We build handling equipment for machine shops, to order. Our customers load shafts and pipes into lathes and racks. A crane ties up the bay and lets the bar swing. They need an air-powered, hand-guided lifting manipulator that stands on the floor, so that one operator can grip a bar, raise it, walk it round the machines and set it down exactly. Collars sit in different places on each bar, so the grip points must be movable.

A loss of air or a cut hose must not drop the load, and a bar must not be releasable in mid-air. EN 14238 applies. The shops are indoors, with oil mist, coolant and chips. Floors are concrete and may be drilled. The station has compressed air at 0.6 MPa. This is a middle-priced machine.

Our shop does general fabrication, machining, painting and assembly. Regular suppliers provide castings, forgings, gears, mouldings, plating, heat treatment and standard components.

| Target | Value |
|---|---|
| Volume | 30 a year |
| Load | 250 kg |
| Reach from the slewing axis, at every height | at least 2.8 m |
| Slewing | at least 240° |
| Bar axis above floor, gripping or releasing | 200 to 1,400 mm |
| Bar diameter | 95 to 110 mm |
| Outer grip points | up to 1.6 m apart |
| Bar gripped 100 mm off balance | within 3° of level |
| Hand force to raise or lower the empty arm | at most 50 N |
| Parked without air, sideways push at the load | holds 100 N |
| Speed | at least 0.1 m/s rising with full load; never over 0.5 m/s |
| Free air per loaded cycle | at most 75 litres |
| Floor space | 3.4 × 2.8 m |
| Height in any position | at most 4.4 m |
| Mass | at most 900 kg |
| Life | 500,000 lifts |

**Design reasoning**

**What 250 kg does at arm's length**

The load weighs 2,452 N. At the 3.5 m that the arm reaches when level, it tilts the column with 2,452 × 3.5 = 8.6 kN m. I estimate another 5.1 kN m for the arm and gripper, so the slewing joint and base are sized for 13.7 kN m.

**Keeping an off-balance bar level**

A rope balancer on a jib is the simplest answer. But if the hook hangs 500 mm above a bar gripped 100 mm off balance, the bar tilts by atan(100/500) = 11°. The limit is 3°, so the arm must be rigid down to the bar.

A rigid arm could ride on a vertical carriage. At 2.8 m, 95 kg of gripper and 100 kg of arm at half that distance load the guides with 4 kN m. Rollers 400 mm apart then carry 10 kN each. At a rolling friction of 0.005 that costs 100 N, twice the permitted hand force.

I choose a parallelogram, which turns only on bearings. Its boom is 1,850 mm between pins and its short side is 320 mm. The elbow bracket stays upright, and a 1,590 mm forearm swings level below it. The lower links carry up to 12 kN each. A 57 × 2.5 mm tube buckles at π² × 210,000 × 159,000 / 1,850² = 96 kN.

**Getting under the ceiling**

The bar hangs 2,140 mm below the elbow pins. With the pivot at 2,770 mm, a swing from −16° to +32.5° moves the bar axis from 120 to 1,624 mm. A symmetrical swing would need a pivot 242 mm higher for the same travel. The highest point, the tip of a cylinder's end plate, reaches 3.96 m.

**Bolts instead of ballast**

A free-standing machine with a 2.8 m reach and a 1.4 m half-width is tilted by 13.7 × 2.8 / 3.5 = 11 kN m and needs 11 × 1.5 / (9.81 × 1.4) = 1.2 t on the floor for a safety factor of 1.5. Less the load, that is a 0.95 t machine, already over the limit. So the base is anchored with eight M16. At full reach the two on the lifting side take about 13.7 / 1.42 / 2 = 5 kN each. The outriggers are not counted in this.

The column is 200 × 200 × 6 mm and sees 13.7 × 10⁶ × 136 / (28.3 × 10⁶) = 66 MPa when the arm points over a corner. It stands on four splayed braces.

**Two cylinders and one floating pressure**

The cylinders pull on the boom's nose, so their long rods cannot buckle. Each pulls in line with one boom beam. At the top of the lift their lever is 337 mm while the load's is 1,560 mm, so the load alone asks 11.3 kN. The empty arm floats at an estimated 2.0 bar, or 7.5 kN. Together that is 18.9 kN.

Two bores of 160 mm with 40 mm rods give 0.6 × 37,700 = 22.6 kN. Two of 125 mm would give 13.2 kN and fail. The counterweight's 63 kg of plate saves about 0.56 bar at the top. Without it, full load would ask 5.6 bar.

The trunnion's place above the mast is chosen so that one pressure floats the empty arm over the whole lift.

**A boom that is twisted more than bent**

With the forearm at right angles, the load twists the boom with 2,452 × 1.59 = 3.9 kN m. Two 120 × 80 × 5 mm beams are therefore tied by four cross tubes of the same section.

**Spindles that must last**

Taper rollers in pairs carry the tilting. At the slew they stand 320 mm apart and see about 13.7 / 0.32 = 43 kN. The 100 mm spindle sees a nominal 142 MPa at its shoulder. The elbow's 70 mm spindle carries 5.6 kN m and sees 166 MPa, so it is 42CrMo4. Both shoulders have large ground fillets, R10 and R8. These are wider than a bearing's corner allows, so an abutment ring covers each. The forearm's stub and flange are one turned piece, which keeps welds away from the peak moment.

**Holding still without air**

The three upright axes are pushed by hand, so they need brakes and no motors. Springs press the brakes on and air lifts them off. A flat shoe with 2,400 N on the slew's rim gives 2,400 × 0.42 × 0.145 = 146 N m, only 42 N at 3.5 m. A V-rim with 18° flanks gives 2,400 / sin 18° × 0.42 × 0.139 = 453 N m, or 129 N.

The elbow's rim is smaller, and the same spring would hold only 2,400 / sin 18° × 0.42 × 0.076 = 248 N m there. A push at the end of a long bar, 2.49 m from the elbow, and 59 N of drift from a twisted boom need 100 × 2.49 + 59 × 1.59 = 343 N m. So the elbow's spring has 3,600 N and holds 372 N m. Two pistons would pull only 2,624 N at 0.45 MPa. Its cylinder has three, which pull 3,937 N, and is 30 mm longer than the slew's.

**Gripping round the collars**

Four claws slide on a 1,960 mm beam and lock in holes 95 mm apart. The 40 × 90 × 4 mm beam sees 52 MPa if the two outermost claws carry everything (1,226 N × 822 mm / 19,500 mm³). In each claw one cylinder pulls a cross pin through slanted slots in both fingers. A spring keeps a closed claw gripping without air. The finger plates are 450 HB steel because the pin bears on a line only 5 mm long. Polyurethane pads touch the bar.

**Air that decides what is allowed**

The control is all pneumatic, because air is the supply that the station has. Blocking valves on the cylinders shut when the run signal goes. Closing the claws takes two hands. A bar lifted with the sliding grip can be released only after the cylinders have stayed under 1.7 bar for one second, clear of the low stop.

The supply climbs inside the column and through the slew spindle. Seven tubes follow the boom, loop under the elbow and run along the forearm. Slack loops serve the claws over their whole adjustment.

**Making thirty a year**

Thirty sets do not repay patterns or dies. The frame is sawn hollow section and laser-cut plate, welded and painted. In welded housings, bearing seats and bushed bores are finished after welding. Shims fill the welded forks. Bearings, valves, rod ends, dampers and the claw and brake cylinders are bought. The lift cylinders are made in-house, with round caps that fit their sleeves.

**Assembly and service**

Anchor the base, then bolt on the column and the bench-built slewing head. Pin on the boom and bracket, and set the elbow plumb with the links' rod ends. Fit the cylinders, forearm, tool and counterweight, then the hoses. Brakes, claw cylinders and pads unscrew singly.

**Check against the brief**

- Load: met for lifting force, 18.9 of 22.6 kN at the worst height; proof test to come.
- Reach: met, 3.21 m at the top of the lift.
- Slewing: met, 270°.
- Bar height: met, about 165 to 1,624 mm. The two grips sit 583 and 644 mm above the bar, so at 1,400 mm the hands are at about 2 m, which is awkward. Steering 250 kg overhead can hurt, so the grips and their buttons must hang 200 mm lower, at 0.6 to 1.8 m, clear of the open fingers. The top of that is still head height, so the shortest operator must try it before release.
- Diameter: designed for 90 to 115 mm; to be tested.
- Grip points: met, 1,805 mm.
- Level: to be tested. I expect about 1° of boom twist. With the brakes off, the operator then holds (2,452 + 932) × sin 1° = 59 N of drift from the bar and the 95 kg gripper. A bar let go would wander off, so the brakes must be fed through a hold-to-run lever on the fixed grip. Their tube also feeds the blocking valves and the landing signal, so letting go stops the lift too, and a release needs the lever held; each squeeze costs about 0.17 × 6 = 1 litre of air.
- Hand force: about 40 N estimated from the balance alone; to be tested. At the bottom of the lift, where friction is felt most, the 10 N left allow 10 × 1,778 / 436 = 41 N of seal friction in both cylinders together, so that friction must be had from the supplier, and the balance improved if it is higher.
- Parked push: missed at the ends of a long bar, where the swivel's brake holds 48 N m, or 53 N at 0.9 m. Before release it must be made to hold 100 × 0.9 = 90 N m. That takes a spring of 1,300 N, and its one piston pulls only 0.45 × 1,762 = 793 N. A second piston makes the cylinder longer, toward the hoses' conduit, so the conduit's way round the swivel has to be worked out with it. At the middle of the bar to be tested, since oil mist may lower the friction. At 0.42 the brakes hold 129 N at the slew and 372 / 1.59 = 234 N at the elbow, where the drift can use up 59 N and leave 175 N. With the bar in line, a push at its end needs 343 of the elbow's 372 N m and 100 × (3.5 + 0.9) = 440 of the slew's 453 N m, so both must be tested with oil on the linings. The slew already slips below a friction of 0.41, so a stronger spring and a third piston, as at the elbow, must be worked out for it.
- Speed: throttles set for 0.13 m/s with full load, 0.38 m/s at most rising and 0.25 m/s sinking; to be tested.
- Air: missed over the full stroke, 13.3 litres × 6 bar absolute = 80 litres before dead volume. From 200 to 1,400 mm it is 64 litres, plus 1.1 × 3 = 3 for dead volume, 0.95 × 7 = 7 for the claws and 2 for two squeezes of the lever. That makes 76, just missed by estimate and to be tested. Question for the buyer: may the 75 litres count from 200 to 1,400 mm only, and for the lift cylinders alone, which take 67?
- Floor space: met, 3.01 × 2.51 m. Height: met, 3.96 m.
- Mass: met by estimate, about 800 kg from the pieces' volumes; to be weighed.
- Life: to be tested, the slew spindle's fillet first.
- Oil mist, coolant and chips: not shown. The swivels have lip seals and the lift cylinders sleeves, but the boom's pivot bearings still need seals and the brake rims covers.
- Air loss, release and EN 14238: functions provided; to be tested and assessed. Release is missed for a light bar raised by hand while the arm floats: the selector still stands at empty and lets the claws open. Gripping a bar must itself set it to loaded.
- Volume: 30 a year needs jigs but no dies or patterns; shop hours not costed.
- Price: not costed.

Full load needs 5.0 bar and the run valve opens only above 5.2, so a sagging supply stops work. The machine cannot be moved without new anchors.

**A bar that must not wander**

The lever, the lower grips and the stronger swivel brake are not yet in the model that follows. For the first two, I still have to find a seat for the lever's valve within the fingers' reach on the grip, and ways for its tubes and those of the lowered buttons, clear of the other tubes and the open fingers. All three changes hold up its release, and so do the selector's change, the other open points above and the buyer's answer on air.

design.py (build123d, millimetres) builds the pieces and their assembly, and ends with product, the parts list, where each made piece names the folder of its shop programs. Its other words: bodies: what moves as one, the first standing still; joins: how the copies of a body hold; joints: a tree, each at 0 in the pose drawn; stops: copies that meet at the end of a range; loops: pins that close a linkage; followers: pushed along until they touch; springs: their two ends; cables: drawn only; order: each copy with the way it comes from, and how far; show: about six seconds of the product at work; stands: false if it is held, hung or bolted down; mounted: what a wall, door or bench holds; along: threaded on before the wire is fixed; slings: cloth or cord fast to two bodies; carries: the load of its use; yearly: how many are made in a year; spec: the ratings, loads, sizes and flows of such a product; drives: what moves each axis; tools: tool points with their payload. Part 1 of 5:

FILE: design.py
"""Pneumatic pantograph manipulator, 250 kg, with a four-claw beam for shafts and pipes."""
import math

from build123d import *


# ---------------------------------------------------------------- pose and axes
LIFT_POSE, ELBOW_POSE, TOOL_POSE = -2.4, -58, 55
LIFT_LOW, LIFT_HIGH = -16, 32.5  # boom from level: 1500 of lift
PIVOT_X, PIVOT_Z, PIVOT_GAP, BOOM_L, FOREARM_L = 60, 2770, 320, 1850, 1590
PAYLOAD = 250

# On the diameter: a boss in its hole before welding, a pin in its bore, a bearing's seats k6 and N7
WELD_PLAY, PIN_PLAY, SEAT_FIT, BORE_FIT = 0.4, 0.04, 0.02, -0.03

# Hollow sections are (width, height, wall); their corners have a radius of two walls.
# ---------------------------------------------------------------- base
BASE_TUBE, BASE_ARM = (200, 120, 4), 640
ANCHOR_ANGLE, ANCHOR_X, ANCHOR_GAP = (100, 120, 6), 40, 100
SEAT_FROM, SEAT_TO, SEAT_W, SEAT_T = 320, 620, 170, 16
FOOT_FROM, FOOT_TO, FOOT_W, FOOT_T = 232, 560, 140, 12
FOOT_BOLTS = (390, 510)
FOOT_WINDOW, FOOT_WINDOW_X = 90, 305  # drains the brace
CHANNEL, OUTRIGGER_L, OUTRIGGER_LONG = (180, 66, 3), 935, 1310
OUTRIGGER_FROM, OUTRIGGER_REAR, OUTRIGGER_FRONT = 320, 335, 430
PACKING, PACKING_L = (35, 45, 3), 200
BASE_LUG_X, BASE_LUG_Z, BASE_LUG_W, BASE_LUG_H, BASE_LUG_T = 205, 10, 76, 170, 8
FOOT_Z = BASE_TUBE[1] + SEAT_T + FOOT_T

# ---------------------------------------------------------------- column
COLUMN, COLUMN_FROM, COLUMN_TO = (200, 200, 6), 280, 2095
COLUMN_CAP_T, DRAIN_D, COLUMN_DIAPHRAGM_Z = 6, 12, 474
BRACE, BRACE_FOOT, BRACE_WINDOW_W, BRACE_WINDOW_TO = (140, 120, 4), 339, 76, 45
BRACE_L = (BRACE_FOOT - COLUMN[0] / 2) * math.sqrt(2)
FLANGE_D, FLANGE_T, FLANGE_BOLT_R, FLANGE_BOLT_ANGLE = 280, 20, 124, 15
FILTER_Z, FILTER_SCREWS, FILTER_HANG, COLUMN_HOSE_Z, COLUMN_STOP_Z, COLUMN_TUBE_Z = 950, 70, 60, 1160, 1300, 1430
GLAND, SMALL_GLAND, TUBE_GLAND, GLAND_H = (20, 1.5), (16, 1.5), (12, 1.5), 26  # threads to EN 60423

# ---------------------------------------------------------------- the three swivels
# Taper roller bearings to ISO 355: bore, outside, width, inner ring, outer ring, roller, rollers, contact angle
SLEW_BEARING = (100, 150, 32, 32, 24, 12, 27, 17)
ELBOW_BEARING = (70, 110, 25, 25, 19, 9.8, 24, 16)
SMALL_BEARING = (40, 68, 19, 19, 14.5, 6.6, 22, 14)
# Lip seals to DIN 3760 (shaft, outside, width) and locking nuts (thread, pitch, outside, width)
SLEW_SEAL, ELBOW_SEAL, TOOL_SEAL = (125, 150, 12), (90, 110, 12), (52, 68, 8)
SLEW_NUT, ELBOW_NUT, TOOL_NUT = (100, 2, 130, 19.7), (70, 2, 92, 14.5), (40, 1.5, 56, 12.3)
# The spindles' shoulders are filleted and ground. At the slew and the elbow the fillet is wider than the bearing's corner: it lies under an abutment ring, on which the seal runs
SLEW_FILLET, ELBOW_FILLET, TOOL_FILLET, SLEW_ABUTMENT_L, SLEW_COLLAR, SEAL_LEAD = 10, 8, 1, 17, 128, 2

SLEW_Z, SLEW_D, SLEW_BORE, SLEW_L = 1930, 180, 141, 340  # the housing
SLEW_LOW, SLEW_HIGH = 4, 324  # backs of the inner rings over the housing's foot
SLEW_SKIRT, SLEW_LEAD, SLEW_PILOT = 172, 18, 179.4  # inside the column the housing is thinner, and a cone leads its pilot into the flange
SLEW_HEAD, SLEW_TIP, SLEW_TIP_FIT, SLEW_WAY, SLEW_RELIEF = 120, 90, 0.09, 36, (50, 250)  # spindle in the mast's foot and diaphragm, its bore for the hose, its counterbore
DISC_D, DISC_T, RIB_W, RIB_T = 290, 12, 44, 10
NIPPLE_Z = 250

ELBOW_D, ELBOW_RIM, ELBOW_RIM_H, ELBOW_BORE, ELBOW_L, ELBOW_DROP = 125, 129, 14, 100, 165, 362
DRUM_D, DRUM_H, DRUM_GAP, DRUM_BOLT_R, DRUM_SPIGOT = 140, 30, 4, 57, 60
ELBOW_LOW, ELBOW_HIGH = 15, 142
CAP_RIM, CAP_T, CAP_PLUG = 5, 10, 10

TOOL_D, TOOL_BORE, TOOL_Z, TOOL_L, TOOL_FLANGE_T = 90, 60, 21, 112, 14
TOOL_LOW, TOOL_HIGH = 15, 101
POST_FLANGE_D, POST_FLANGE_T, POST_BOLT_R = 160, 15, 67
HUB_D, HUB_T, HUB_BOLT_R, HUB_SPIGOT = 106, 18, 44, 30  # the hub stays clear of the swivel bridge's weld

# End stops are elastomer dampers: diameter, length, stroke, stud, its length
SLEW_BUFFER, ELBOW_BUFFER, JOINT_BUFFER = (50, 45, 22, 10, 14), (50, 40, 17, 10, 10), (40, 35, 16, 8, 9)
SLEW_RANGE, ELBOW_SWING, TOOL_SWING = [-90, 180], 140, 150
STOP_R, STOP_Z, STOP_T, STOP_SEAT_W, STOP_ROOT = 196, 2228, 20, 48, 80  # the slew's stop plate
STOP_POST_D, STOP_POST_H, ELBOW_BUFFER_DROP = 25.4, 46, 31
STOP_EAR_W, STOP_EAR_T, STOP_EAR_L, STOP_EAR_Z, WEDGE, WEDGE_X, WEDGE_SEAT, WEDGE_BUFFER_Z = 24, 15, 124, 25, (40, 50), 120, 30, 30  # the swivel's stop

# ---------------------------------------------------------------- mast
MAST, MAST_FOOT_Z, MAST_FOOT_T, MAST_LAND, MAST_TOP_Z, MAST_TOP_T = (250, 170, 6), 2285, 15, 8, 3010, 12
MAST_Z = MAST_FOOT_Z + MAST_FOOT_T
MAST_L = MAST_TOP_Z - MAST_TOP_T - MAST_Z
MAST_FRONT_HOLE, MAST_FRONT_D = 2590, 50
MAST_PLUGS, MAST_PLUG_Z = (30, 80), 2338
DIAPHRAGM_Z, DIAPHRAGM_T, DIAPHRAGM_DRAIN_D, DIAPHRAGM_DRAINS = 2400, 12, 10, [(x, y) for x in (95, -95) for y in (55, -55)]
MAST_REAR_HOLE, MAST_REAR_D, PILOT_Y, PILOT_Z = 2530, 76, 30, 2440
MAST_VALVES, MAST_VALVE_SCREWS = {"Amplifier": (26, 2670), "Lift valve": (10, 2860)}, 64  # on the mast's back (y, z)
UP_Y, INLET_Y, FEED_Y, LIFT_LINE_Y, TRIP_Y, EXHAUST_Y, DOWN_Y = -40, -34, -4, 22, 36, 54, 62  # their upright ports
LIMIT_X, LIMIT_LUG_W, LIMIT_OUT, LIMIT_PRESS, LIMIT_TRAVEL = -85, 36, 16, 4, 10  # the far link presses a valve in over the last 44 of sinking, and further as the end buffers give
TRUNNION_X, TRUNNION_Z = -50, 3200  # here one pressure floats the empty arm within 40 N over the whole lift
HEAD_T, HEAD_L, HEAD_R, HEAD_BOSS_D, HEAD_BOSS_L = 20, 220, 52, 70, 44
BOSS_D, BOSS_BORE, BOSS_L, AXLE_D, AXLE_SHOULDER, AXLE_FILLET, BOND_PLAY = 69.85, 55, 186, 40, 166, 2, 0.05
LINK_Y, LINK_AXLE_D, LINK_TUBE_D, LINK_WALL, LINK_PLUG_AT, LINK_PLUG_L, LINK_PLUG_IN = 122, 39.7, 57, 2.5, 56, 18, 20
# Rod ends to ISO 12240-4: bore, thread, pitch, ball width, eye width, eye, ball, reach, thread length
ROD_END = (25, 24, 2, 31, 22, 60, 42.9, 94, 57)

# ---------------------------------------------------------------- brakes
# A spring presses a lined V-shoe on a V-rim, and air lifts it off: 450 N m at the slew, 370 at the elbow and 48 at the swivel, with a friction of 0.42.
# Compact cylinders with the faces of ISO 21287: side, length, hole spacing, bore, spring's force
BRAKE_CYLINDER, ELBOW_CYLINDER, SMALL_CYLINDER = (79.5, 80, 56.5, 63, 2400), (79.5, 110, 56.5, 63, 3600), (65.5, 60, 46.5, 50, 700)
BRAKE_ROD, BRAKE_ROD_OUT, BRAKE_THREAD, BRAKE_THREAD_L, BRAKE_PORT = 16, 8, 10, 16, 11
VEE_ANGLE, VEE_DEEP, VEE_ROOT = 18, 12, 12  # each flank's lean, the rim's depth, its thickness at the root
VEE_TIP = VEE_ROOT / 2 - VEE_DEEP * math.tan(math.radians(VEE_ANGLE))
ELBOW_VEE, TOOL_VEE, TOOL_VEE_Z = DRUM_D + 2 * VEE_DEEP, TOOL_D + 2 * VEE_DEEP, 84
BRAKE_GAP, LINING, SHOE_D, SHOE_L, SWIVEL_SHOE_L, SHOE_NOSE, SHOE_SLOT, SHOE_CUTTER = 2.5, (36, 4, 14), 44, 32, 24, 7, 15, 10
BRIDGE_W, BRIDGE_T, CHEEK_T = 80, 30, 10
BRIDGE_CHAMFER = 6  # room for the welds in the corners of its fork
SHIM, SHIM_SCREWS = (50, 15, 1), 28  # picked at assembly to fill a welded fork
CHEEK_GAP = BRIDGE_W + 2 * SHIM[2]
CHEEK_FACE = CHEEK_GAP / 2 + CHEEK_T
BRIDGE_BACK, SWIVEL_BACK = (length - SHOE_NOSE + BRAKE_ROD_OUT for length in (SHOE_L, SWIVEL_SHOE_L))  # from the rim
SLEW_CHEEK_L, SLEW_CHEEK_UP, SLEW_CHEEK_DOWN, SLEW_TIE_H = 102, 100, 64, 54
ELBOW_CHEEK_L, ELBOW_CHEEK_NOSE, ELBOW_CHEEK_DOWN = 96, 6, 56
FITTING_REACH, FITTING_H, COLLAR_L, CONDUIT_D = 21, 14, 10, 20  # push-in fittings and the hoses' conduit
SWIVEL_BRIDGE_W, SWIVEL_BRIDGE_T, SWIVEL_WAIST = 64, 16, 24
GUARD_W, GUARD_T, GUARD_LEG, GUARD_SPOT, SPOT_D = 72, 3, 74, (18, 22), 8

# ---------------------------------------------------------------- boom
BEAM, BEAM_Y, BEAM_NOSE, KNEE_X, TAIL_ANGLE, TAIL_L, BEAM_CAP_T = (120, 80, 5), 140, 55, 520, 28, 806, 4
CROSS_X = (-1540, -1180, -820, -440)  # the cross tubes take the forearm's twist, and have the beams' section
TAIL_BEAM, TAIL_TUBE, TAIL_CROSS = (*BEAM[:2], 3), (80, 80, 3), (420, 720)
HOUSING_SIDE, HOUSING_T, HOUSING_BOSS, HOUSING_H, HOUSING_SPIGOT, HOUSING_SCREWS = 104, 10, 80, 18, 78, 82
SPACER_D, PIVOT_SPACER_D, HOUSING_SEAT, PIVOT_CAP_D, PIVOT_CAP_T, NUT_PLATE_H, NUT_PLATE_T = 48, 64, 6, 66, 6, 99, 8
CONE_ABUTMENT, CUP_ABUTMENT, CAGE_ROOM = 46, 60, 6  # beside a bearing 32008
BEAM_FACE = BEAM_Y + BEAM[1] / 2
PAD_FACE = BEAM_FACE + NUT_PLATE_T
PIVOT_BACK = PAD_FACE - HOUSING_SEAT + SMALL_BEARING[2]  # back of the inner ring
EYE_X, EYE_Z, LUG_R, LUG_T, LUG_GAP, LUG_HEEL = -1875, 132, 28, 12, 32, 46
WEIGHT_FROM, WEIGHT_L, WEIGHT_W, WEIGHT_H, WEIGHT_T, WEIGHT_SKIN, WEIGHT_BOLTS = 490, 460, 370, 175, 20, 2, (560, 760)
BALLAST_L, BALLAST_W, BALLAST_STEP, BALLAST_PLATES, WEIGHT_BOLT_L = 340, 230, 32, 3, 335
DISTANCE_D, DISTANCE_WALL, DISTANCE_HOLE = 21.3, 2.3, 21.5  # distance tubes round long bolts

# ---------------------------------------------------------------- lift cylinders (z from the trunnion toward the eye)
BORE_D, BARREL_D, BARREL_L, CAP_D, FRONT_CAP_T, REAR_CAP_T, SPIGOT_L, CAP_RECESS = 160, 168, 438, 206, 70, 40, 12, 28
TIE_R, TIE_ROD_L, TIE_DEPTH, PORT_R, CAP_FLAT, TRUNNION_HALF, TRUNNION_SCREW = 92.5, 510, 20, 58, 98, 100, 70
PISTON_T, ROD_D, ROD_L, ROD_THREAD, ROD_PITCH, ROD_STUD, PISTON_RECESS = 36, 40, 478, 24, 2, 30, 23
ROD_PLAY, ROD_SEAT_L, ROD_RELIEF = 0.08, 9, 3  # the chrome takes up half of the play
ROD_NECK, ROD_NECK_L, ROD_LEAD, ROD_FLATS, ROD_FLAT_L = 35, 17, 8, 32, 14  # the flats lie on a neck, and a cone leads the seals on
PISTON_SEAL, ROD_SEAL, GUIDE_RING, END_BUFFER = (145, 160, 10), (40, 50, 7), (157, 159.9, 10), (48, 90, 12)
BIG_BUSH = (40, 44, 40)
PULL_D, PULL_WALL, PULL_L, PULL_END_L, PULL_END_IN = 42, 3, 1371, 30, 12
PLATE_AT, PLATE_T, PLATE_R, PLATE_CORNER, PLATE_BOLT_R = 52, 12, 100, 40, 84
CUFF_D, CUFF_WALL, CUFF_L, TIE_W, TIE_T = 127, 3, 40, 18, 3
PLEAT_ROOT, PLEAT_CREST, PLEATS, SLEEVE_T, SLEEVE_CUFF, SLEEVE_BACK, SLEEVE_FRONT = 107, 116, 58, 1.5, 15, 50, 15
SLEEVE_FOLDS, SLEEVE_FOLD_R, SLEEVE_FOLD_W = 6, 100, 44
BARREL_END = -FRONT_CAP_T / 2 - BARREL_L

# ---------------------------------------------------------------- elbow bracket and forearm
BRACKET, BRACKET_UP, BRACKET_DOWN, BRACKET_LID, GUSSET_T, GUSSET_H = (120, 160, 5), 48, 348, 6, 8, 148
WEB_FROM, WEB_INSET = 24, 6
ELBOW_X = BRACKET[0] / 2 + ELBOW_D / 2
FORE, FORE_FLANGE_T, FORE_Z, DOUBLER_TO, POST_TO = (80, 80, 4), 20, -176, 1020, -674
STUB_W, STUB_ROUND, STUB_FILLET = 80, 106, 5
FORE_HOLES, FORE_HOLE_FROM, FORE_HOLE_PITCH, FORE_UNIONS = 6, 65, 253, (370, 425, 480)
BRACKET_CLIP, FORE_CLIP, POST_CLIP, POST_CLIP_Y, STUB_CAP_T, EAR_T = (50, 80), 270, 1560, 10, 4, 4
TOOL_DROP = POST_TO - POST_FLANGE_T - TOOL_Z - TOOL_L

# ---------------------------------------------------------------- tool post and handles (z from the swivel's hub)
TOOL_PLATE_D, TOOL_PLATE_T, POST, CLAW_Z = 128, 12, (50, 50, 5), -362
CENTRE_SCREWS, BEAM_STOP = 110, 960  # set screws that take up the beam's play, and screws that keep the claws on it
CLAW_BEAM, CLAW_BEAM_L, INDEX_PITCH, INDEX_HOLES, INDEX_D, INDEX_PIN, INDEX_PULL = (40, 90, 4), 1960, 95, 20, 10, 8, 8
SLIDER, CENTRE_L, PLUNGER_BOSS_D, PLUNGER_BOSS_L = (50, 100, 4), 160, 28, 22.5
SLIDER_PLAY = (SLIDER[1] - 2 * SLIDER[2] - CLAW_BEAM[1]) / 2
ARM, ARM_Z, DROP_X, DROP_TOP, BAR, BAR_TOP, BAR_FROM, BAR_TO = (60, 40, 4), -44, -305, 75, (40, 100, 3), -110, -235, 110
BAR_X = DROP_X - ARM[0] / 2 - BAR[0] / 2
UPRIGHT, UPRIGHT_L, RAIL, RAIL_L, RAILS_Z, STRAP_T = (40, 40, 3), 425, (50, 40, 3), 122, (-219, -460), 4
HANDLE_X, HANDLE_D, HANDLE_BORE, GRIP_D, GRIP_L, HANDLE_TRAVEL = -280, 16, 16.1, 34, 131, 8
GRIP_PIN = (5, 28)
HANDLE_Y = BAR_FROM - UPRIGHT[1] / 2
BUSH_BORE, BUSH_D, BUSH_FLANGE, BUSH_FLANGE_T, SPRING_D, SPRING_WIRE, SPRING_L, SPRING_FREE = 16.3, 22, 30, 3, 22, 1.8, 27, 38
TRIM_VALVE, TRIM_SCREWS, TRIM_REACH, TRIM_TRAVEL, TRIM_GAP = (46, 26, 30), 32, 14, 8, 1
REST, REST_FROM, REST_L, REST_Z, REST_GRIP_X = (70, 60, 4), -380, 90, -177, -335
VALVE_PLATE_T, VALVE_X, VALVE_DEEP, REGULATOR_X, MANIFOLD_Z, VALVE_PLATE_SCREW_Z = 5, -205, 26, -205, -64, 65
# Valves and distributors: length, height, spacing of their two screws; and where six of them sit on the back of the handle bar (y, z)
VALVES = {"Valve block": (70, 46, 50), "Run distributor": (124, 28, 112), "Two-hand module": (84, 44, 72),
          **{name: (72, 28, 60) for name in ("Air distributor", "Pilot distributor", "Run valve", "Timer", "Load selector")}}
UPPER_ROW, LOWER_ROW = -134, -180
BAR_VALVES = {"Air distributor": (68, UPPER_ROW), "Run distributor": (-86, UPPER_ROW), "Timer": (-188, UPPER_ROW),
              "Run valve": (68, LOWER_ROW), "Load selector": (-70, LOWER_ROW), "Two-hand module": (-170, LOWER_ROW)}
PANEL_X, PANEL_Z, PANEL_L, PANEL_H, PANEL_T, TAB_Y, TAB_W = -367, -385, 180, 56, 5, 70, 48
BUTTON_THREAD, GRIP_AT, RELEASE_AT, STOP_AT = (22, 1.5), 30, 78, 152  # from the upright; the other grip button is over 260 away, on the tab
DROP_CLIPS_Z, REGULATOR_SCREWS, REGULATOR_DEEP, MANIFOLD_SCREWS = (20, -90), 36, 46, 72

# ---------------------------------------------------------------- claws (z from the beam's axis)
CLAWS_AT = (-8.5, -2.5, 1.5, 6.5)  # in pitches of the beam's holes, as set by hand
CLAW_W, CLAW_TOP, CLAW_T, CLAW_GAP, CLAW_FLARE, CLAW_DOT = 82, 58, 5, 78, -204, -158
FINGER_X, FINGER_Z, EAR_R, PIN_D, GUIDE_L, CLAW_STROKE = 113, -387, 16, 12, 66, 40
# ISO 15552 cylinder, bore 63: side, length, end cap, hole spacing, collar, its height, rod, rod's stand-out, thread, its length
CLAW_CYLINDER = (75, 196, 40.5, 56.5, 45, 27, 20, 37, 16, 32)
SHELF_Z, SHELF_T, SHELF_W = -258, 15, CLAW_GAP - 2 * SHIM[2]
CROSSHEAD_D, CROSSHEAD_TIP = 28, 14
SLOT_ANGLE, SLOT_TRAVEL = 64, 14  # the centre pin wedges a finger shut along this slot, by 13 degrees: bars of 90 to 115
FINGER_HUB_D, FINGER_GAP, FINGER_SHIFT, SMALL_BUSH = 24, 60, 3, (12, 14, 15)
PAD_Z, PAD_LOBES, PAD_X, PAD_R, PAD_BOLT, PAD_BACK, BACK_BAR_H, BACK_BAR_T = -173, 70, -20, 22, 10, 22, 56, 6
FEELER_THREAD, FEELER_UP, FEELER_D, FEELER_TIP, FEELER_TRAVEL = (12, 1), 14, 6, 19, 6  # a bar in the pad presses it in by 3.3 to 4.4
CLAW_OUT = CLAW_GAP / 2 + 2 * CLAW_T
CENTRE_GRIP = 2 * CLAW_OUT + 0.6
CROSSHEAD_Z = SHELF_Z - CLAW_CYLINDER[7] - CLAW_STROKE

X, Y, Z = Vector(1, 0, 0), Vector(0, 1, 0), Vector(0, 0, 1)
UP, DOWN = (Align.CENTER, Align.CENTER, Align.MIN), (Align.CENTER, Align.CENTER, Align.MAX)
BOTH = (1, -1)
COARSE = {4: 0.7, 5: 0.8, 6: 1, 8: 1.25, 10: 1.5, 12: 1.75, 16: 2}
WASHER, LARGE_WASHER, GRIP_WASHER, CLIP_AT = (13, 24, 2.5), (10.5, 30, 2.5), (17, 30, 3), 1.53  # CLIP_AT: a clip's far face beyond its pin's grip
WELD_NUT, RIVET_NUT = (8, 10.5, 14, 6.5), (6, 9, 13, 1.5)  # thread, hole, head, its height
G18, G38, G12 = (9.73, 0.907), (16.66, 1.337), (20.96, 1.814)  # pipe threads to ISO 228


# ---------------------------------------------------------------- sketches and features that many pieces share
def at(origin=(0, 0, 0), z=Z, x=None):
    """A place whose own z, and x if given, point the ways named."""
    if x is None:
        x = Y if abs(Vector(z).normalized().X) > 0.9 else X - Vector(z).normalized() * Vector(z).normalized().X
    return Location(Plane(origin=origin, x_dir=x, z_dir=z))


def polar(r, angle, z=0):
    return Vector(r * math.cos(math.radians(angle)), r * math.sin(math.radians(angle)), z)


def corners(side, z=0):
    return [Vector(a * side / 2, b * side / 2, z) for a in BOTH for b in BOTH]


def hollow(section):
    w, h, wall = section
    with BuildSketch() as s:
        RectangleRounded(w, h, 2 * wall)
        RectangleRounded(w - 2 * wall, h - 2 * wall, wall, mode=Mode.SUBTRACT)
    return s.sketch


def ring(bore, outside):
    with BuildSketch() as s:
        Circle(outside / 2)
        Circle(bore / 2, mode=Mode.SUBTRACT)
    return s.sketch


def outline(*points):
    """A polygon; a third number rounds that corner."""
    with BuildSketch() as s:
        with BuildLine():
            Polyline(*[p[:2] for p in points], close=True)
        make_face()
        for p in points:
            if len(p) > 2:
                fillet(s.vertices().sort_by_distance((p[0], p[1], 0))[0], p[2])
    return Sketch([f if f.normal_at().Z > 0 else -f for f in s.sketch.faces()])


def half(*points):
    """Half section of a round piece from (diameter, z); a third number chamfers that corner, or rounds it if negative."""
    spots, line = [Vector(p[0] / 2, p[1]) for p in points], []
    for k, (p, here) in enumerate(zip(points, spots)):
        beside = (spots[k - 1], spots[(k + 1) % len(spots)])
        line += [here + (b - here).normalized() * p[2] for b in beside] if len(p) > 2 and p[2] > 0 else [here]
    with BuildSketch(Plane.XZ) as s:
        with BuildLine():
            Polyline(*line, close=True)
        make_face()
        for p, here in zip(points, spots):
            if len(p) > 2 and p[2] < 0:
                fillet(s.vertices().sort_by_distance(here)[0], -p[2])
    return s.sketch


def vee(d, z):
    """A brake's rim of diameter d about the height z, from below."""
    root = d - 2 * VEE_DEEP
    return [(root, z - VEE_ROOT / 2), (d, z - VEE_TIP), (d, z + VEE_TIP), (root, z + VEE_ROOT / 2)]


def inset(section):
    """A plate that goes inside a hollow section."""
    w, h, wall = section
    with BuildSketch() as s:
        RectangleRounded(w - 2 * wall - WELD_PLAY, h - 2 * wall - WELD_PLAY, wall)
    return s.sketch


def mitre(z, angle):
    """The saw's plane through the axis at z, leaning along x."""
    return Plane(origin=(0, 0, z), x_dir=Y, z_dir=(-math.tan(math.radians(angle)), 0, 1))


def hole(place, along, d, depth, kind="through", pitch=None):
    """One line of a hole table. kind: through, blind, ream, tap (through a wall), blind tap or mill."""
    return dict(at=Vector(place), along=Vector(along), d=d, depth=depth, kind=kind, pitch=pitch or COARSE.get(d))


def next_drill(d):
    """The stock drill that lets bar of this diameter in for welding."""
    return math.ceil(2 * d) / 2


def core(h):
    """Tap drill and its depth for a blind thread."""
    return round((h["d"] - h["pitch"]) * 10) / 10, h["depth"] + math.ceil(2 * h["pitch"])


def drill(table):
    """Cuts a hole table into the piece being built."""
    for h in table:
        with Locations(at(h["at"], h["along"])):
            Cylinder(h["d"] / 2, h["depth"], align=UP, mode=Mode.SUBTRACT)
            if h["kind"].startswith("blind"):
                d, depth = core(h) if h["kind"] == "blind tap" else (h["d"], h["depth"])
                Cylinder(d / 2, depth, align=UP, mode=Mode.SUBTRACT)
                with Locations((0, 0, depth)):
                    Cone(d / 2, 0, 0.3 * d, align=UP, mode=Mode.SUBTRACT)


# ================================================================ base
BASE_TUBE_HOLES = [hole((0, BASE_TUBE[1] / 2, BASE_ARM + s * x), -Y, 18, BASE_TUBE[2]) for s in BOTH for x in FOOT_BOLTS]  # room for the bolts' tips
BASE_STUB_L = BASE_ARM - BASE_TUBE[0] / 2
BASE_STUB_HOLES = [hole((0, BASE_TUBE[1] / 2, x - BASE_TUBE[0] / 2), -Y, 18, BASE_TUBE[2]) for x in FOOT_BOLTS]
ANCHOR_HOLES = [hole((ANCHOR_X, ANCHOR_ANGLE[2], BASE_TUBE[0] / 2 + s * ANCHOR_GAP / 2), -Y, 18, ANCHOR_ANGLE[2]) for s in BOTH]
SEAT_HOLES = [hole((x, 0, SEAT_T), -Z, 16, SEAT_T, "tap") for x in FOOT_BOLTS]


def make_base_tube():
    with BuildPart() as p:
        extrude(hollow(BASE_TUBE), amount=2 * BASE_ARM)
        drill(BASE_TUBE_HOLES)
    return p.part


def make_base_stub():
    with BuildPart() as p:
        extrude(hollow(BASE_TUBE), amount=BASE_STUB_L)
        drill(BASE_STUB_HOLES)
    return p.part


def make_anchor_angle():
    w, h, t = ANCHOR_ANGLE
    with BuildPart() as p:
        extrude(outline((0, 0), (w, 0), (w, t), (t, t), (t, h), (0, h)), amount=BASE_TUBE[0])
        drill(ANCHOR_HOLES)
    return p.part


def make_seat_plate():
    with BuildPart() as p:
        with BuildSketch():
            with Locations(((SEAT_FROM + SEAT_TO) / 2, 0)):
                RectangleRounded(SEAT_TO - SEAT_FROM, SEAT_W, 8)
        extrude(amount=SEAT_T)
        drill(SEAT_HOLES)
    return p.part


def make_outrigger(length=OUTRIGGER_L):
    w, h, t = CHANNEL
    with BuildPart() as p:
        with BuildSketch():
            Rectangle(w, h, align=(Align.CENTER, Align.MIN))
            with Locations((0, t)):
                Rectangle(w - 2 * t, h, align=(Align.CENTER, Align.MIN), mode=Mode.SUBTRACT)
        extrude(amount=length)
    return p.part


def make_long_outrigger():
    return make_outrigger(OUTRIGGER_LONG)


def make_packing():
    with BuildPart() as p:
        extrude(hollow(PACKING), amount=PACKING_L)
    return p.part


def make_base_lug():
    with BuildPart() as p:
        with BuildSketch():
            add(outline((-BASE_LUG_W / 2, 0), (BASE_LUG_W / 2, 0), (BASE_LUG_W / 2, 100), (24, BASE_LUG_H, 16), (-24, BASE_LUG_H, 16), (-BASE_LUG_W / 2, 100)))
            with Locations((0, BASE_LUG_H - 32)):
                Circle(13, mode=Mode.SUBTRACT)  # for a shackle
            with Locations((0, 52)):
                RectangleRounded(42, 64, 8, mode=Mode.SUBTRACT)  # welded round inside too
        extrude(amount=BASE_LUG_T)
    return p.part


# ================================================================ column
COLUMN_SCREWS = [(s * FILTER_SCREWS / 2, z + FILTER_HANG) for z in (FILTER_Z, COLUMN_STOP_Z) for s in BOTH]
COLUMN_HOLES = [hole((0, COLUMN[1] / 2, COLUMN_HOSE_Z - COLUMN_FROM), -Y, GLAND[0], COLUMN[2], "tap", GLAND[1]),
                hole((0, COLUMN[1] / 2, COLUMN_TUBE_Z - COLUMN_FROM), -Y, TUBE_GLAND[0], COLUMN[2], "tap", TUBE_GLAND[1]),
                *[hole((x, COLUMN[1] / 2, z - COLUMN_FROM), -Y, 6, COLUMN[2], "tap") for x, z in COLUMN_SCREWS]]
FLANGE_BOLTS = [polar(FLANGE_BOLT_R, 90 * k + s * FLANGE_BOLT_ANGLE) for k in range(4) for s in BOTH]
FLANGE_HOLES = [hole(v + Z * FLANGE_T, -Z, 13.5, FLANGE_T) for v in FLANGE_BOLTS]


def make_column():
    with BuildPart() as p:
        extrude(hollow(COLUMN), amount=COLUMN_TO - COLUMN_FROM)
        drill(COLUMN_HOLES)
    return p.part


def make_column_cap():  # keeps the braces from pushing the column's walls in
    with BuildPart() as p:
        with BuildSketch():
            RectangleRounded(COLUMN[0] - COLUMN[2], COLUMN[1] - COLUMN[2], 9)
            Circle(DRAIN_D / 2, mode=Mode.SUBTRACT)
        extrude(amount=COLUMN_CAP_T)
    return p.part


def make_column_diaphragm():  # backs the column's walls where the braces' upper corners land; welded from below before the cap
    with BuildPart() as p:
        with BuildSketch():
            add(inset(COLUMN))
            Circle(DRAIN_D / 2, mode=Mode.SUBTRACT)
        extrude(amount=COLUMN_CAP_T)
    return p.part


def make_brace():
    w = BRACE[0]
    with BuildPart() as p:
        extrude(Pos(0, 0, -w) * hollow(BRACE), amount=BRACE_L + 2 * w)
        split(bisect_by=mitre(0, -45), keep=Keep.TOP)
        split(bisect_by=mitre(BRACE_L, 45), keep=Keep.BOTTOM)
        with BuildSketch(Plane.YZ.offset(w / 2)):  # window over the foot bolt
            with Locations((0, BRACE_WINDOW_TO)):
                RectangleRounded(BRACE_WINDOW_W, w, 8, align=(Align.CENTER, Align.MAX))
        extrude(amount=-2 * BRACE[2], mode=Mode.SUBTRACT)
    return p.part


def make_foot_plate():
    with BuildPart() as p:
        with BuildSketch():
            with Locations(((FOOT_FROM + FOOT_TO) / 2, 0)):
                RectangleRounded(FOOT_TO - FOOT_FROM, FOOT_W, 8)
            with Locations(*[(x, 0) for x in FOOT_BOLTS]):
                Circle(9, mode=Mode.SUBTRACT)
            with Locations((FOOT_WINDOW_X, 0)):
                RectangleRounded(FOOT_WINDOW, FOOT_WINDOW, 15, mode=Mode.SUBTRACT)
        extrude(amount=FOOT_T)
    return p.part


def make_column_flange():
    with BuildPart() as p:
        extrude(ring(SLEW_D + WELD_PLAY, FLANGE_D), amount=FLANGE_T)
        drill(FLANGE_HOLES)
    return p.part


# ================================================================ slew
SLEW_HOLES = [hole(polar(SLEW_D / 2, 90, NIPPLE_Z), -Y, 6, (SLEW_D - SLEW_BORE) / 2 + 1, "tap")]
STOP_SEAT = CHEEK_FACE + SLEW_BUFFER[1]
STOP_HOLES = [hole(v, along, SLEW_BUFFER[3], SLEW_BUFFER[4] + 3, "blind tap") for v, along in (((STOP_R, STOP_SEAT, STOP_T / 2), Y), ((STOP_SEAT, STOP_R, STOP_T / 2), X))]
RIB_H = SLEW_Z + SLEW_L - DISC_T - COLUMN_TO - 2 * FLANGE_T
SLEW_SHOULDER = SLEW_HIGH + SLEW_ABUTMENT_L


def seats(bearing, bore, low, high, length):
    """The bore of a swivel's housing, from its top down: two seats with a shoulder for each outer ring."""
    d, t = bearing[1] + BORE_FIT, bearing[2]
    return [(d, length, 1), (d, high - t), (bore, high - t), (bore, low + t), (d, low + t), (d, 0, 1)]


def journal(bearing, nut, collar, span, way):
    """A swivel's spindle beyond its first seat, which starts at collar: relieved waist, seat, thread relief and thread. way: 1 up, -1 down."""
    d, fit, seat, pitch = bearing[0], bearing[0] + SEAT_FIT, bearing[3] + 2, nut[1]
    steps = [(fit, seat), (d - 1, seat + 2), (d - 1, span - seat - 2), (fit, span - seat), (fit, span - 6), (d - 2 * pitch, span - 6), (d - 2 * pitch, span - 2), (d, span - 2)]
    return [*[(a, collar + way * z) for a, z in steps], (d, collar + way * (span + nut[3] + 2), pitch)]


def abutment(bearing, seal, length, radius):
    """Bonded on its spindle: z runs from the shoulder to the bearing, and a chamfer clears the fillet."""
    bore = bearing[0] + SEAT_FIT + BOND_PLAY
    with BuildPart() as p:
        revolve(half((bore, 0, radius), (seal[0], 0), (seal[0], length, SEAL_LEAD), (bore, length, 0.5)), axis=Axis.Z)
    return p.part


def make_slew_housing():
    pilot = COLUMN_TO - SLEW_Z
    with BuildPart() as p:
        revolve(half((SLEW_SKIRT, 0, 1), (SLEW_SKIRT, pilot - SLEW_LEAD), (SLEW_PILOT, pilot), (SLEW_PILOT, pilot + FLANGE_T - 2), (SLEW_D, pilot + FLANGE_T), (SLEW_D, SLEW_L, 1),
                     *seats(SLEW_BEARING, SLEW_BORE, SLEW_LOW, SLEW_HIGH, SLEW_L)), axis=Axis.Z)
        drill(SLEW_HOLES)
    return p.part


def make_slew_spindle():  # welded into the mast's foot from above and pressed into its diaphragm, so that the two take the tilting moment as a couple
    shaft = journal(SLEW_BEARING, SLEW_NUT, SLEW_HIGH, SLEW_HIGH - SLEW_LOW, -1)
    foot, seat, tip, end = MAST_FOOT_Z - SLEW_Z, DIAPHRAGM_Z - SLEW_Z, SLEW_TIP + SLEW_TIP_FIT, shaft[-1][1]
    top = seat + DIAPHRAGM_T + 3
    with BuildPart() as p:
        revolve(half((SLEW_WAY, top, 1), (tip, top, 2), (tip, seat - 20), (SLEW_HEAD, foot + 2 * MAST_FOOT_T), (SLEW_HEAD, foot), (SLEW_COLLAR, foot), (SLEW_COLLAR, SLEW_SHOULDER, 1),
                     (shaft[0][0], SLEW_SHOULDER, -SLEW_FILLET), *shaft, (SLEW_RELIEF[0], end, 1), (SLEW_RELIEF[0], end + SLEW_RELIEF[1]), (SLEW_WAY, end + SLEW_RELIEF[1])), axis=Axis.Z)
    return p.part


def make_slew_abutment():
    return abutment(SLEW_BEARING, SLEW_SEAL, SLEW_ABUTMENT_L, SLEW_FILLET)


def make_slew_rib():
    with BuildPart() as p:
        extrude(outline((0, 6), (6, 0), (RIB_W, 0), (RIB_W, 14), (RIB_W / 2, RIB_H), (0, RIB_H)), amount=RIB_T)
    return p.part


def make_slew_disc():
    with BuildPart() as p:
        revolve(half((SLEW_D + WELD_PLAY, 0), *vee(DISC_D, DISC_T / 2), (SLEW_D + WELD_PLAY, DISC_T)), axis=Axis.Z)
    return p.part


def make_slew_stop():  # stands behind the housing, astride a rib, with a buffer on either side
    inner, outer, root = STOP_R - STOP_SEAT_W / 2, STOP_R + STOP_SEAT_W / 2, polar(SLEW_D / 2 - 20, 45) + polar(STOP_ROOT / 2, 135)
    side = [(root.X, root.Y), (STOP_SEAT, inner), (STOP_SEAT, outer, 3), (STOP_SEAT + STOP_T, outer, 8)]
    with BuildPart() as p:
        with BuildSketch():
            add(outline(*side, *[(y, x, *r) for x, y, *r in side[::-1]]))
            Circle((SLEW_D + WELD_PLAY) / 2, mode=Mode.SUBTRACT)
            with Locations(Rot(0, 0, 45) * Pos(SLEW_D / 2, 0)):
                SlotCenterToCenter(RIB_W + 2 * STOP_T, 2 * RIB_T + 6, mode=Mode.SUBTRACT)
            with Locations(polar(STOP_R - 4, 45)):
                Circle(STOP_SEAT_W / 2, mode=Mode.SUBTRACT)
        extrude(amount=STOP_T)
        drill(STOP_HOLES)
    return p.part


# ================================================================ mast
def axle_holes(section, x, z, kind):
    """Holes for a pivot boss at z and a link axle below it, in both side walls."""
    return [hole((x, s * section[1] / 2, z - down), -s * Y, next_drill(d), section[2], kind) for s in BOTH for d, down in ((BOSS_D, 0), (LINK_AXLE_D, PIVOT_GAP))]


MAST_HOLES = [*axle_holes(MAST, PIVOT_X, PIVOT_Z - MAST_Z, "through"),
              hole((-MAST[0] / 2, 0, MAST_FRONT_HOLE - MAST_Z), X, MAST_FRONT_D, MAST[2]),
              hole((MAST[0] / 2, 0, MAST_REAR_HOLE - MAST_Z), -X, MAST_REAR_D, MAST[2]),
              *[hole((MAST[0] / 2, y + s * MAST_VALVE_SCREWS / 2, z - MAST_Z), -X, 6, MAST[2], "tap") for y, z in MAST_VALVES.values() for s in BOTH],
              *[hole((MAST[0] / 2, PILOT_Y + s * VALVES["Pilot distributor"][2] / 2, PILOT_Z - MAST_Z), -X, 4, MAST[2], "tap") for s in BOTH],
              *[hole((x, -MAST[1] / 2, MAST_PLUG_Z - MAST_Z), Y, 12, MAST[2], "tap") for x in MAST_PLUGS]]  # plugged, for a look at the spindle's weld
LIMIT_HOLES = [hole((0, 0, BACK_BAR_T), -Z, FEELER_THREAD[0], BACK_BAR_T, "tap", FEELER_THREAD[1])]
LIMIT_Z = PIVOT_Z - PIVOT_GAP + (PIVOT_X - LIMIT_X) * math.tan(math.radians(LIFT_LOW)) - LINK_TUBE_D / 2 / math.cos(math.radians(LIFT_LOW)) + LIMIT_PRESS - LIMIT_OUT  # the lug's top
LINK_SHOULDER = LINK_Y - ROD_END[3] / 2
LINK_AXLE_END = LINK_Y + ROD_END[3] / 2 - 0.5
LINK_AXLE_HOLES = [hole((0, 0, s * LINK_AXLE_END), -s * Z, 10, 20, "blind tap") for s in BOTH]


def make_mast():
    with BuildPart() as p:
        extrude(hollow(MAST), amount=MAST_L)
        drill(MAST_HOLES)
    return p.part


def make_mast_foot():
    with BuildPart() as p:
        with BuildSketch():
            RectangleRounded(MAST[0] + 2 * MAST_LAND, MAST[1] + 2 * MAST_LAND, 20)
            Circle((SLEW_HEAD + WELD_PLAY) / 2, mode=Mode.SUBTRACT)
        extrude(amount=MAST_FOOT_T)
    return p.part


def make_mast_diaphragm():
    with BuildPart() as p:
        with BuildSketch():
            add(inset(MAST))
            Circle(SLEW_TIP / 2, mode=Mode.SUBTRACT)
            with Locations(*DIAPHRAGM_DRAINS):
                Circle(DIAPHRAGM_DRAIN_D / 2, mode=Mode.SUBTRACT)
        extrude(amount=DIAPHRAGM_T)
    return p.part


def make_mast_top():
    with BuildPart() as p:
        with BuildSketch():
            RectangleRounded(MAST[0] - MAST[2], MAST[1] - MAST[2], 10)
        extrude(amount=MAST_TOP_T)
    return p.part


def make_limit_lug():
    a, wall = LIMIT_LUG_W / 2, MAST[1] / 2 - LINK_Y
    with BuildPart() as p:
        extrude(outline((-a, wall), (a, wall), (a, a, 10), (-a, a, 10)), amount=BACK_BAR_T)
        drill(LIMIT_HOLES)
    return p.part


def make_head_plate():
    foot, front, back = MAST_TOP_Z - TRUNNION_Z, -HEAD_L / 2 - TRUNNION_X, HEAD_L / 2 - TRUNNION_X
    with BuildPart() as p:
        with BuildSketch():
            add(outline((front, foot), (back, foot), (back, foot + 20), (HEAD_R - 12, HEAD_R, 38), (front, HEAD_R, 38)))
            Circle((HEAD_BOSS_D + WELD_PLAY) / 2, mode=Mode.SUBTRACT)
        extrude(amount=HEAD_T)
    return p.part


def make_head_boss():
    with BuildPart() as p:
        revolve(half((BIG_BUSH[1], 0, 0.8), (HEAD_BOSS_D, 0, 1), (HEAD_BOSS_D, HEAD_BOSS_L, 1), (BIG_BUSH[1], HEAD_BOSS_L, 0.8)), axis=Axis.Z)
    return p.part


def make_pivot_boss():
    with BuildPart() as p:
        revolve(half((BOSS_BORE, 0, 1), (BOSS_D, 0, 1), (BOSS_D, BOSS_L, 1), (BOSS_BORE, BOSS_L, 1)), axis=Axis.Z)
    return p.part


def make_link_axle():
    pin = ROD_END[0] - 0.03
    with BuildPart() as p:
        revolve(half((0, -LINK_AXLE_END), (pin, -LINK_AXLE_END, 0.8), (pin, -LINK_SHOULDER, -1), (LINK_AXLE_D, -LINK_SHOULDER, 4),
                     (LINK_AXLE_D, LINK_SHOULDER, 4), (pin, LINK_SHOULDER, -1), (pin, LINK_AXLE_END, 0.8), (0, LINK_AXLE_END)), axis=Axis.Z)
        drill(LINK_AXLE_HOLES)
    return p.part


# ================================================================ brakes (cheeks: x outward from the drum's rim, y up from the cylinder's axis)
BRIDGE_HOLES = [*[hole(v, -Z, 6, BRIDGE_T, "tap") for v in corners(BRAKE_CYLINDER[2], BRIDGE_T)],
                *[hole((s * BRIDGE_W / 2, t * SHIM_SCREWS / 2, BRIDGE_T / 2), -s * X, 8, 11.5, "blind tap") for s in BOTH for t in BOTH]]
CHEEK_SCREWS = [(BRIDGE_BACK - BRIDGE_T / 2, s * SHIM_SCREWS / 2) for s in BOTH]
ELBOW_CHEEK_UP = ELBOW_DROP + DRUM_GAP + DRUM_H - VEE_ROOT / 2 - BRACKET_DOWN
STOP_POST_Y = CHEEK_FACE + ELBOW_BUFFER[1] + STOP_POST_D / 2
STOP_POST_R = STOP_POST_Y / math.sin(math.radians(ELBOW_SWING))
ELBOW_BUFFER_X = math.sqrt(STOP_POST_R ** 2 - (STOP_POST_Y - ELBOW_BUFFER[2] / 2) ** 2) - ELBOW_VEE / 2  # at half stroke the post bears on the damper's middle
ELBOW_CHEEK_HOLES = [hole((ELBOW_BUFFER_X, -ELBOW_BUFFER_DROP, CHEEK_T), -Z, ELBOW_BUFFER[3], CHEEK_T, "tap")]
SWIVEL_BRIDGE_HOLES = [hole(v, -Z, 6, SWIVEL_BRIDGE_T, "tap") for v in corners(SMALL_CYLINDER[2], SWIVEL_BRIDGE_T)]
# From a shoe's nose, the foot of each flank of its slot: z runs along the flank, y into the steel.
FLANK_FOOT = VEE_TIP + LINING[1] / math.cos(math.radians(VEE_ANGLE)) - (SHOE_SLOT - SHOE_NOSE - BRAKE_GAP) * math.tan(math.radians(VEE_ANGLE))
FLANKS = [Rot(0, 0, turn) * Pos(0, FLANK_FOOT, -SHOE_SLOT) * Rot(-VEE_ANGLE, 0, 0) for turn in (0, 180)]
ON_FLANK = (Align.CENTER, Align.MAX, Align.MIN)


def make_slew_cheek():
    mast, step = (MAST[0] - DISC_D) / 2, MAST_Z - (SLEW_Z + SLEW_L - DISC_T / 2) + 10
    with BuildPart() as p:
        with BuildSketch():
            add(outline((0, -SLEW_CHEEK_DOWN, 10), (SLEW_CHEEK_L, -SLEW_CHEEK_DOWN, 14), (SLEW_CHEEK_L, SLEW_CHEEK_UP), (mast, SLEW_CHEEK_UP), (mast, step), (0, step, 6)))
            with Locations(*CHEEK_SCREWS):
                Circle(4.5, mode=Mode.SUBTRACT)
        extrude(amount=CHEEK_T)
    return p.part


def make_cheek_tie():
    with BuildPart() as p:
        with BuildSketch():
            Rectangle(CHEEK_GAP, SLEW_TIE_H, align=(Align.CENTER, Align.MAX))
        extrude(amount=CHEEK_T)
    return p.part


def make_cheek_lid():  # carries the knock on a slew stop into the mast
    with BuildPart() as p:
        with BuildSketch():
            Rectangle(CHEEK_GAP, SLEW_CHEEK_L - CHEEK_T + (DISC_D - MAST[0]) / 2, align=(Align.CENTER, Align.MIN))
        extrude(amount=CHEEK_T)
    return p.part


def make_elbow_cheek():
    with BuildPart() as p:
        with BuildSketch():
            add(outline((-ELBOW_CHEEK_NOSE, -ELBOW_CHEEK_DOWN, 8), (ELBOW_CHEEK_L, -ELBOW_CHEEK_DOWN, 22), (ELBOW_CHEEK_L, ELBOW_CHEEK_UP), (-ELBOW_CHEEK_NOSE, ELBOW_CHEEK_UP)))
            with Locations(*CHEEK_SCREWS):
                Circle(4.5, mode=Mode.SUBTRACT)
        extrude(amount=CHEEK_T)
        drill(ELBOW_CHEEK_HOLES)
    return p.part


def make_brake_bridge():  # guides the shoe; its screws are tightened with the brake on, which lines it up with the rim
    with BuildPart() as p:
        Box(BRIDGE_W, BRIDGE_W, BRIDGE_T, align=UP)
        chamfer(p.edges().filter_by(Axis.Z), BRIDGE_CHAMFER)
        Cylinder(SHOE_D / 2, BRIDGE_T, align=UP, mode=Mode.SUBTRACT)
        drill(BRIDGE_HOLES)
    return p.part


def make_swivel_bridge():  # its waist lets the stop ear come round
    a, b = SWIVEL_BRIDGE_W / 2, SWIVEL_WAIST / 2
    side = [(b, -TOOL_VEE_Z), (b, -a - 6, 8), (a, -a, 6), (a, a, 6)]
    with BuildPart() as p:
        with BuildSketch():
            add(outline(*side, *[(-x, *rest) for x, *rest in side[::-1]]))
            Circle(SHOE_D / 2, mode=Mode.SUBTRACT)
        extrude(amount=SWIVEL_BRIDGE_T)
        drill(SWIVEL_BRIDGE_HOLES)
    return p.part


def make_shim():
    with BuildPart() as p:
        with BuildSketch():
            RectangleRounded(*SHIM[:2], 2)
            with GridLocations(SHIM_SCREWS, 0, 2, 1):
                Circle(4.5, mode=Mode.SUBTRACT)
        extrude(amount=SHIM[2])
    return p.part


def stud(d, length):
    """A threaded stud below z = 0, with its relief."""
    pitch = COARSE[d]
    return [(0, -length), (d, -length, pitch / 2), (d, -3), (d - 1.6 * pitch, -3), (d - 1.6 * pitch, 0)]


def make_brake_shoe(length=SHOE_L):
    d = SHOE_D - 0.1
    with BuildPart() as p:
        revolve(half(*stud(BRAKE_THREAD, BRAKE_THREAD_L - 2), (d, 0, 0.8), (d, length, 0.8), (0, length)), axis=Axis.Z)
        with Locations(*[Pos(0, 0, length) * flank for flank in FLANKS]):
            Box(2 * d, SHOE_CUTTER, 2 * SHOE_SLOT, align=ON_FLANK, mode=Mode.SUBTRACT)
    return p.part


def make_swivel_shoe():
    return make_brake_shoe(SWIVEL_SHOE_L)


def make_lining():
    with BuildPart() as p:
        Box(*LINING, align=ON_FLANK)
    return p.part


# ================================================================ boom (beams: z along, x up)
BEAM_L = BEAM_NOSE + BOOM_L + KNEE_X
BEAM_PIVOTS = (BEAM_NOSE, BEAM_NOSE + BOOM_L)

BEAM_HOLES = [h for s in BOTH for z in BEAM_PIVOTS for h in (  # both walls alike, so that one beam serves either side
    hole((0, s * BEAM[1] / 2, z), -s * Y, HOUSING_SPIGOT, BEAM[2], "mill"),
    *[hole((v.X, s * BEAM[1] / 2, z + v.Y), -s * Y, 10, BEAM[2]) for v in corners(HOUSING_SCREWS)])]
NUT_PLATE_HOLES = [hole(v, -Z, 8, NUT_PLATE_T, "tap") for v in corners(HOUSING_SCREWS, NUT_PLATE_T)]
TAIL_HOLES = [hole((BEAM[0] / 2, 0, z), -X, DISTANCE_HOLE, BEAM[0]) for z in WEIGHT_BOLTS]
CROSS_L = 2 * BEAM_Y - BEAM[1]
CLIP_REACH, CLIP_HIGH = CONDUIT_D / 2 + 8, CONDUIT_D / 2 + 2.8
CROSS_HOLES = [hole((BEAM[0] / 2, 0, CROSS_L / 2 + CLIP_REACH), -X, RIVET_NUT[1], BEAM[2])]  # for a hose clip on top
LUG_HOLES = [hole((0, 0, LUG_T), -Z, ROD_END[0], LUG_T, "ream")]
HOUSING_HOLES = [hole(v, -Z, 9, HOUSING_T) for v in corners(HOUSING_SCREWS, HOUSING_T)]
AXLE_END = PIVOT_BACK - 1
AXLE_HOLES = [hole((0, 0, s * AXLE_END), -s * Z, 12, 24, "blind tap") for s in BOTH]
WEIGHT_SPOTS = [(x - WEIGHT_FROM - WEIGHT_L / 2, s * BEAM_Y) for x in WEIGHT_BOLTS for s in BOTH]
WEIGHT_HOLES = [hole((x, y, 0), Z, 13.5, WEIGHT_T) for x, y in WEIGHT_SPOTS]
COVER_HOLES = [hole((x, -WEIGHT_SKIN, y), Y, 13.5, WEIGHT_SKIN) for x, y in WEIGHT_SPOTS]


def make_boom_beam():
    with BuildPart() as p:
        extrude(hollow(BEAM), amount=BEAM_L + BEAM[0])
        split(bisect_by=mitre(BEAM_L, -TAIL_ANGLE / 2), keep=Keep.BOTTOM)
        drill(BEAM_HOLES)
    return p.part


def make_nut_plate():  # a pad under the bearing's housing, welded on the beam's side and bored with it
    with BuildPart() as p:
        with BuildSketch():
            RectangleRounded(HOUSING_SIDE, NUT_PLATE_H, 4)
            Circle(HOUSING_SPIGOT / 2, mode=Mode.SUBTRACT)
        extrude(amount=NUT_PLATE_T)
        drill(NUT_PLATE_HOLES)
    return p.part


def make_tail_beam():
    with BuildPart() as p:
        extrude(Pos(0, 0, -BEAM[0]) * hollow(TAIL_BEAM), amount=TAIL_L + BEAM[0])
        split(bisect_by=mitre(0, TAIL_ANGLE / 2), keep=Keep.TOP)
        drill(TAIL_HOLES)
    return p.part


def distance_tube(length):
    with BuildPart() as p:
        extrude(ring(DISTANCE_D - 2 * DISTANCE_WALL, DISTANCE_D), amount=length)
    return p.part


def make_weight_spacer():  # keeps the bolt from crushing the beam
    return distance_tube(BEAM[0])


def make_cross_tube():
    with BuildPart() as p:
        extrude(hollow(BEAM), amount=CROSS_L)
        drill(CROSS_HOLES)
    return p.part


def make_tail_tube():
    with BuildPart() as p:
        extrude(hollow(TAIL_TUBE), amount=CROSS_L)
    return p.part


def make_beam_cap():
    with BuildPart() as p:
        with BuildSketch():
            RectangleRounded(BEAM[0] - 4, BEAM[1] - 4, 8)
        extrude(amount=BEAM_CAP_T)
    return p.part


def make_lug():
    foot = BEAM[0] / 2 - EYE_Z
    with BuildPart() as p:
        extrude(outline((-LUG_R, foot), (LUG_HEEL, foot), (LUG_R - 6, LUG_R, 24), (-LUG_R, LUG_R, 24)), amount=LUG_T)
        drill(LUG_HOLES)
    return p.part


def make_pivot_housing():
    seat, spigot, end = SMALL_BEARING[1] + BORE_FIT, HOUSING_SPIGOT - 0.06, -HOUSING_SEAT - CAGE_ROOM
    with BuildPart() as p:
        with BuildSketch():
            Rectangle(HOUSING_SIDE, HOUSING_SIDE)
            Circle(HOUSING_SPIGOT / 2 - 1, mode=Mode.SUBTRACT)
        extrude(amount=HOUSING_T)
        revolve(half((CUP_ABUTMENT, end), (spigot, end, 0.8), (spigot, 0), (HOUSING_BOSS, 0), (HOUSING_BOSS, HOUSING_H, 1.5), (seat, HOUSING_H, 0.8),
                     (seat, -HOUSING_SEAT), (CUP_ABUTMENT, -HOUSING_SEAT)), axis=Axis.Z)
        drill(HOUSING_HOLES)
    return p.part


def make_pivot_axle():  # bonded in its boss with retaining compound
    seat, body = AXLE_D + SEAT_FIT, BOSS_BORE - BOND_PLAY
    with BuildPart() as p:
        revolve(half((0, -AXLE_END), (seat, -AXLE_END, 1), (seat, -AXLE_SHOULDER, -AXLE_FILLET), (body, -AXLE_SHOULDER, 1),
                     (body, AXLE_SHOULDER, 1), (seat, AXLE_SHOULDER, -AXLE_FILLET), (seat, AXLE_END, 1), (0, AXLE_END)), axis=Axis.Z)
        drill(AXLE_HOLES)
    return p.part


def make_pivot_spacer():  # faced to length at assembly, to set the bearings' play
    length, floor = PIVOT_BACK - SMALL_BEARING[3] - BOSS_L / 2, AXLE_SHOULDER + AXLE_FILLET + 1 - BOSS_L / 2
    nose, wide, narrow = length - CAGE_ROOM - 2, BOSS_BORE + 0.2, AXLE_D + 0.2
    with BuildPart() as p:
        revolve(half((wide, 0, 0.5), (PIVOT_SPACER_D, 0, 0.5), (PIVOT_SPACER_D, nose, 1), (CONE_ABUTMENT, nose), (CONE_ABUTMENT, length, 0.5), (narrow, length, 0.5), (narrow, floor, 0.5), (wide, floor)), axis=Axis.Z)
    return p.part


def make_pivot_cap():
    with BuildPart() as p:
        revolve(half((13, 0), (SPACER_D + 4, 0), (SPACER_D + 4, 1), (PIVOT_CAP_D, 1), (PIVOT_CAP_D, PIVOT_CAP_T, 1), (13, PIVOT_CAP_T)), axis=Axis.Z)
    return p.part


def make_weight_base():
    with BuildPart() as p:
        with BuildSketch():
            Rectangle(WEIGHT_L - 2 * WEIGHT_SKIN, WEIGHT_W - 2 * WEIGHT_SKIN)
        extrude(amount=WEIGHT_T)
        drill(WEIGHT_HOLES)
    return p.part


def make_cover_spacer():  # stands between base and cover, round a bolt
    return distance_tube(WEIGHT_H - WEIGHT_SKIN - WEIGHT_T)


def make_weight_plate():
    with BuildPart() as p:
        with BuildSketch():
            RectangleRounded(BALLAST_L, BALLAST_W, 10)
        extrude(amount=WEIGHT_T)
    return p.part


def bent_u(inside, leg, t):
    """Section of a U bent at a radius of one thickness: the web's inner face on y = 0, the legs toward +y."""
    a = inside / 2
    return outline((-a, leg), (-a - t, leg), (-a - t, -t, 2 * t), (a + t, -t, 2 * t), (a + t, leg), (a, leg), (a, 0, t), (-a, 0, t))


def make_weight_cover():
    with BuildPart() as p:
        extrude(bent_u(WEIGHT_L - 2 * WEIGHT_SKIN, WEIGHT_H - WEIGHT_SKIN - 4, WEIGHT_SKIN), amount=WEIGHT_W / 2 - WEIGHT_SKIN, both=True)
        drill(COVER_HOLES)
    return p.part


def make_weight_side():
    a, top = WEIGHT_L / 2 - 1, WEIGHT_H - 1
    with BuildPart() as p:
        extrude(outline((-a, 4), (a, 4), (a, top, 5), (-a, top, 5)), amount=WEIGHT_SKIN)
    return p.part


# ================================================================ lower links
LINK_PLUG_HOLES = [hole((0, 0, 0), Z, ROD_END[1], LINK_PLUG_L + LINK_PLUG_IN, "tap", ROD_END[2])]
LINK_TUBE_L = BOOM_L - 2 * (LINK_PLUG_AT + LINK_PLUG_L)


def make_link_tube():
    with BuildPart() as p:
        extrude(ring(LINK_TUBE_D - 2 * LINK_WALL, LINK_TUBE_D), amount=LINK_TUBE_L)
    return p.part


def make_link_plug():
    spigot, end = LINK_TUBE_D - 2 * LINK_WALL - WELD_PLAY, LINK_PLUG_L + LINK_PLUG_IN
    with BuildPart() as p:
        revolve(half((0, 0), (LINK_TUBE_D, 0, 8), (LINK_TUBE_D, LINK_PLUG_L), (spigot, LINK_PLUG_L), (spigot, end, 1), (0, end)), axis=Axis.Z)
        drill(LINK_PLUG_HOLES)
    return p.part


# ================================================================ lift cylinders
TIE_RODS = [polar(TIE_R, 45 + 90 * k) for k in range(4)]
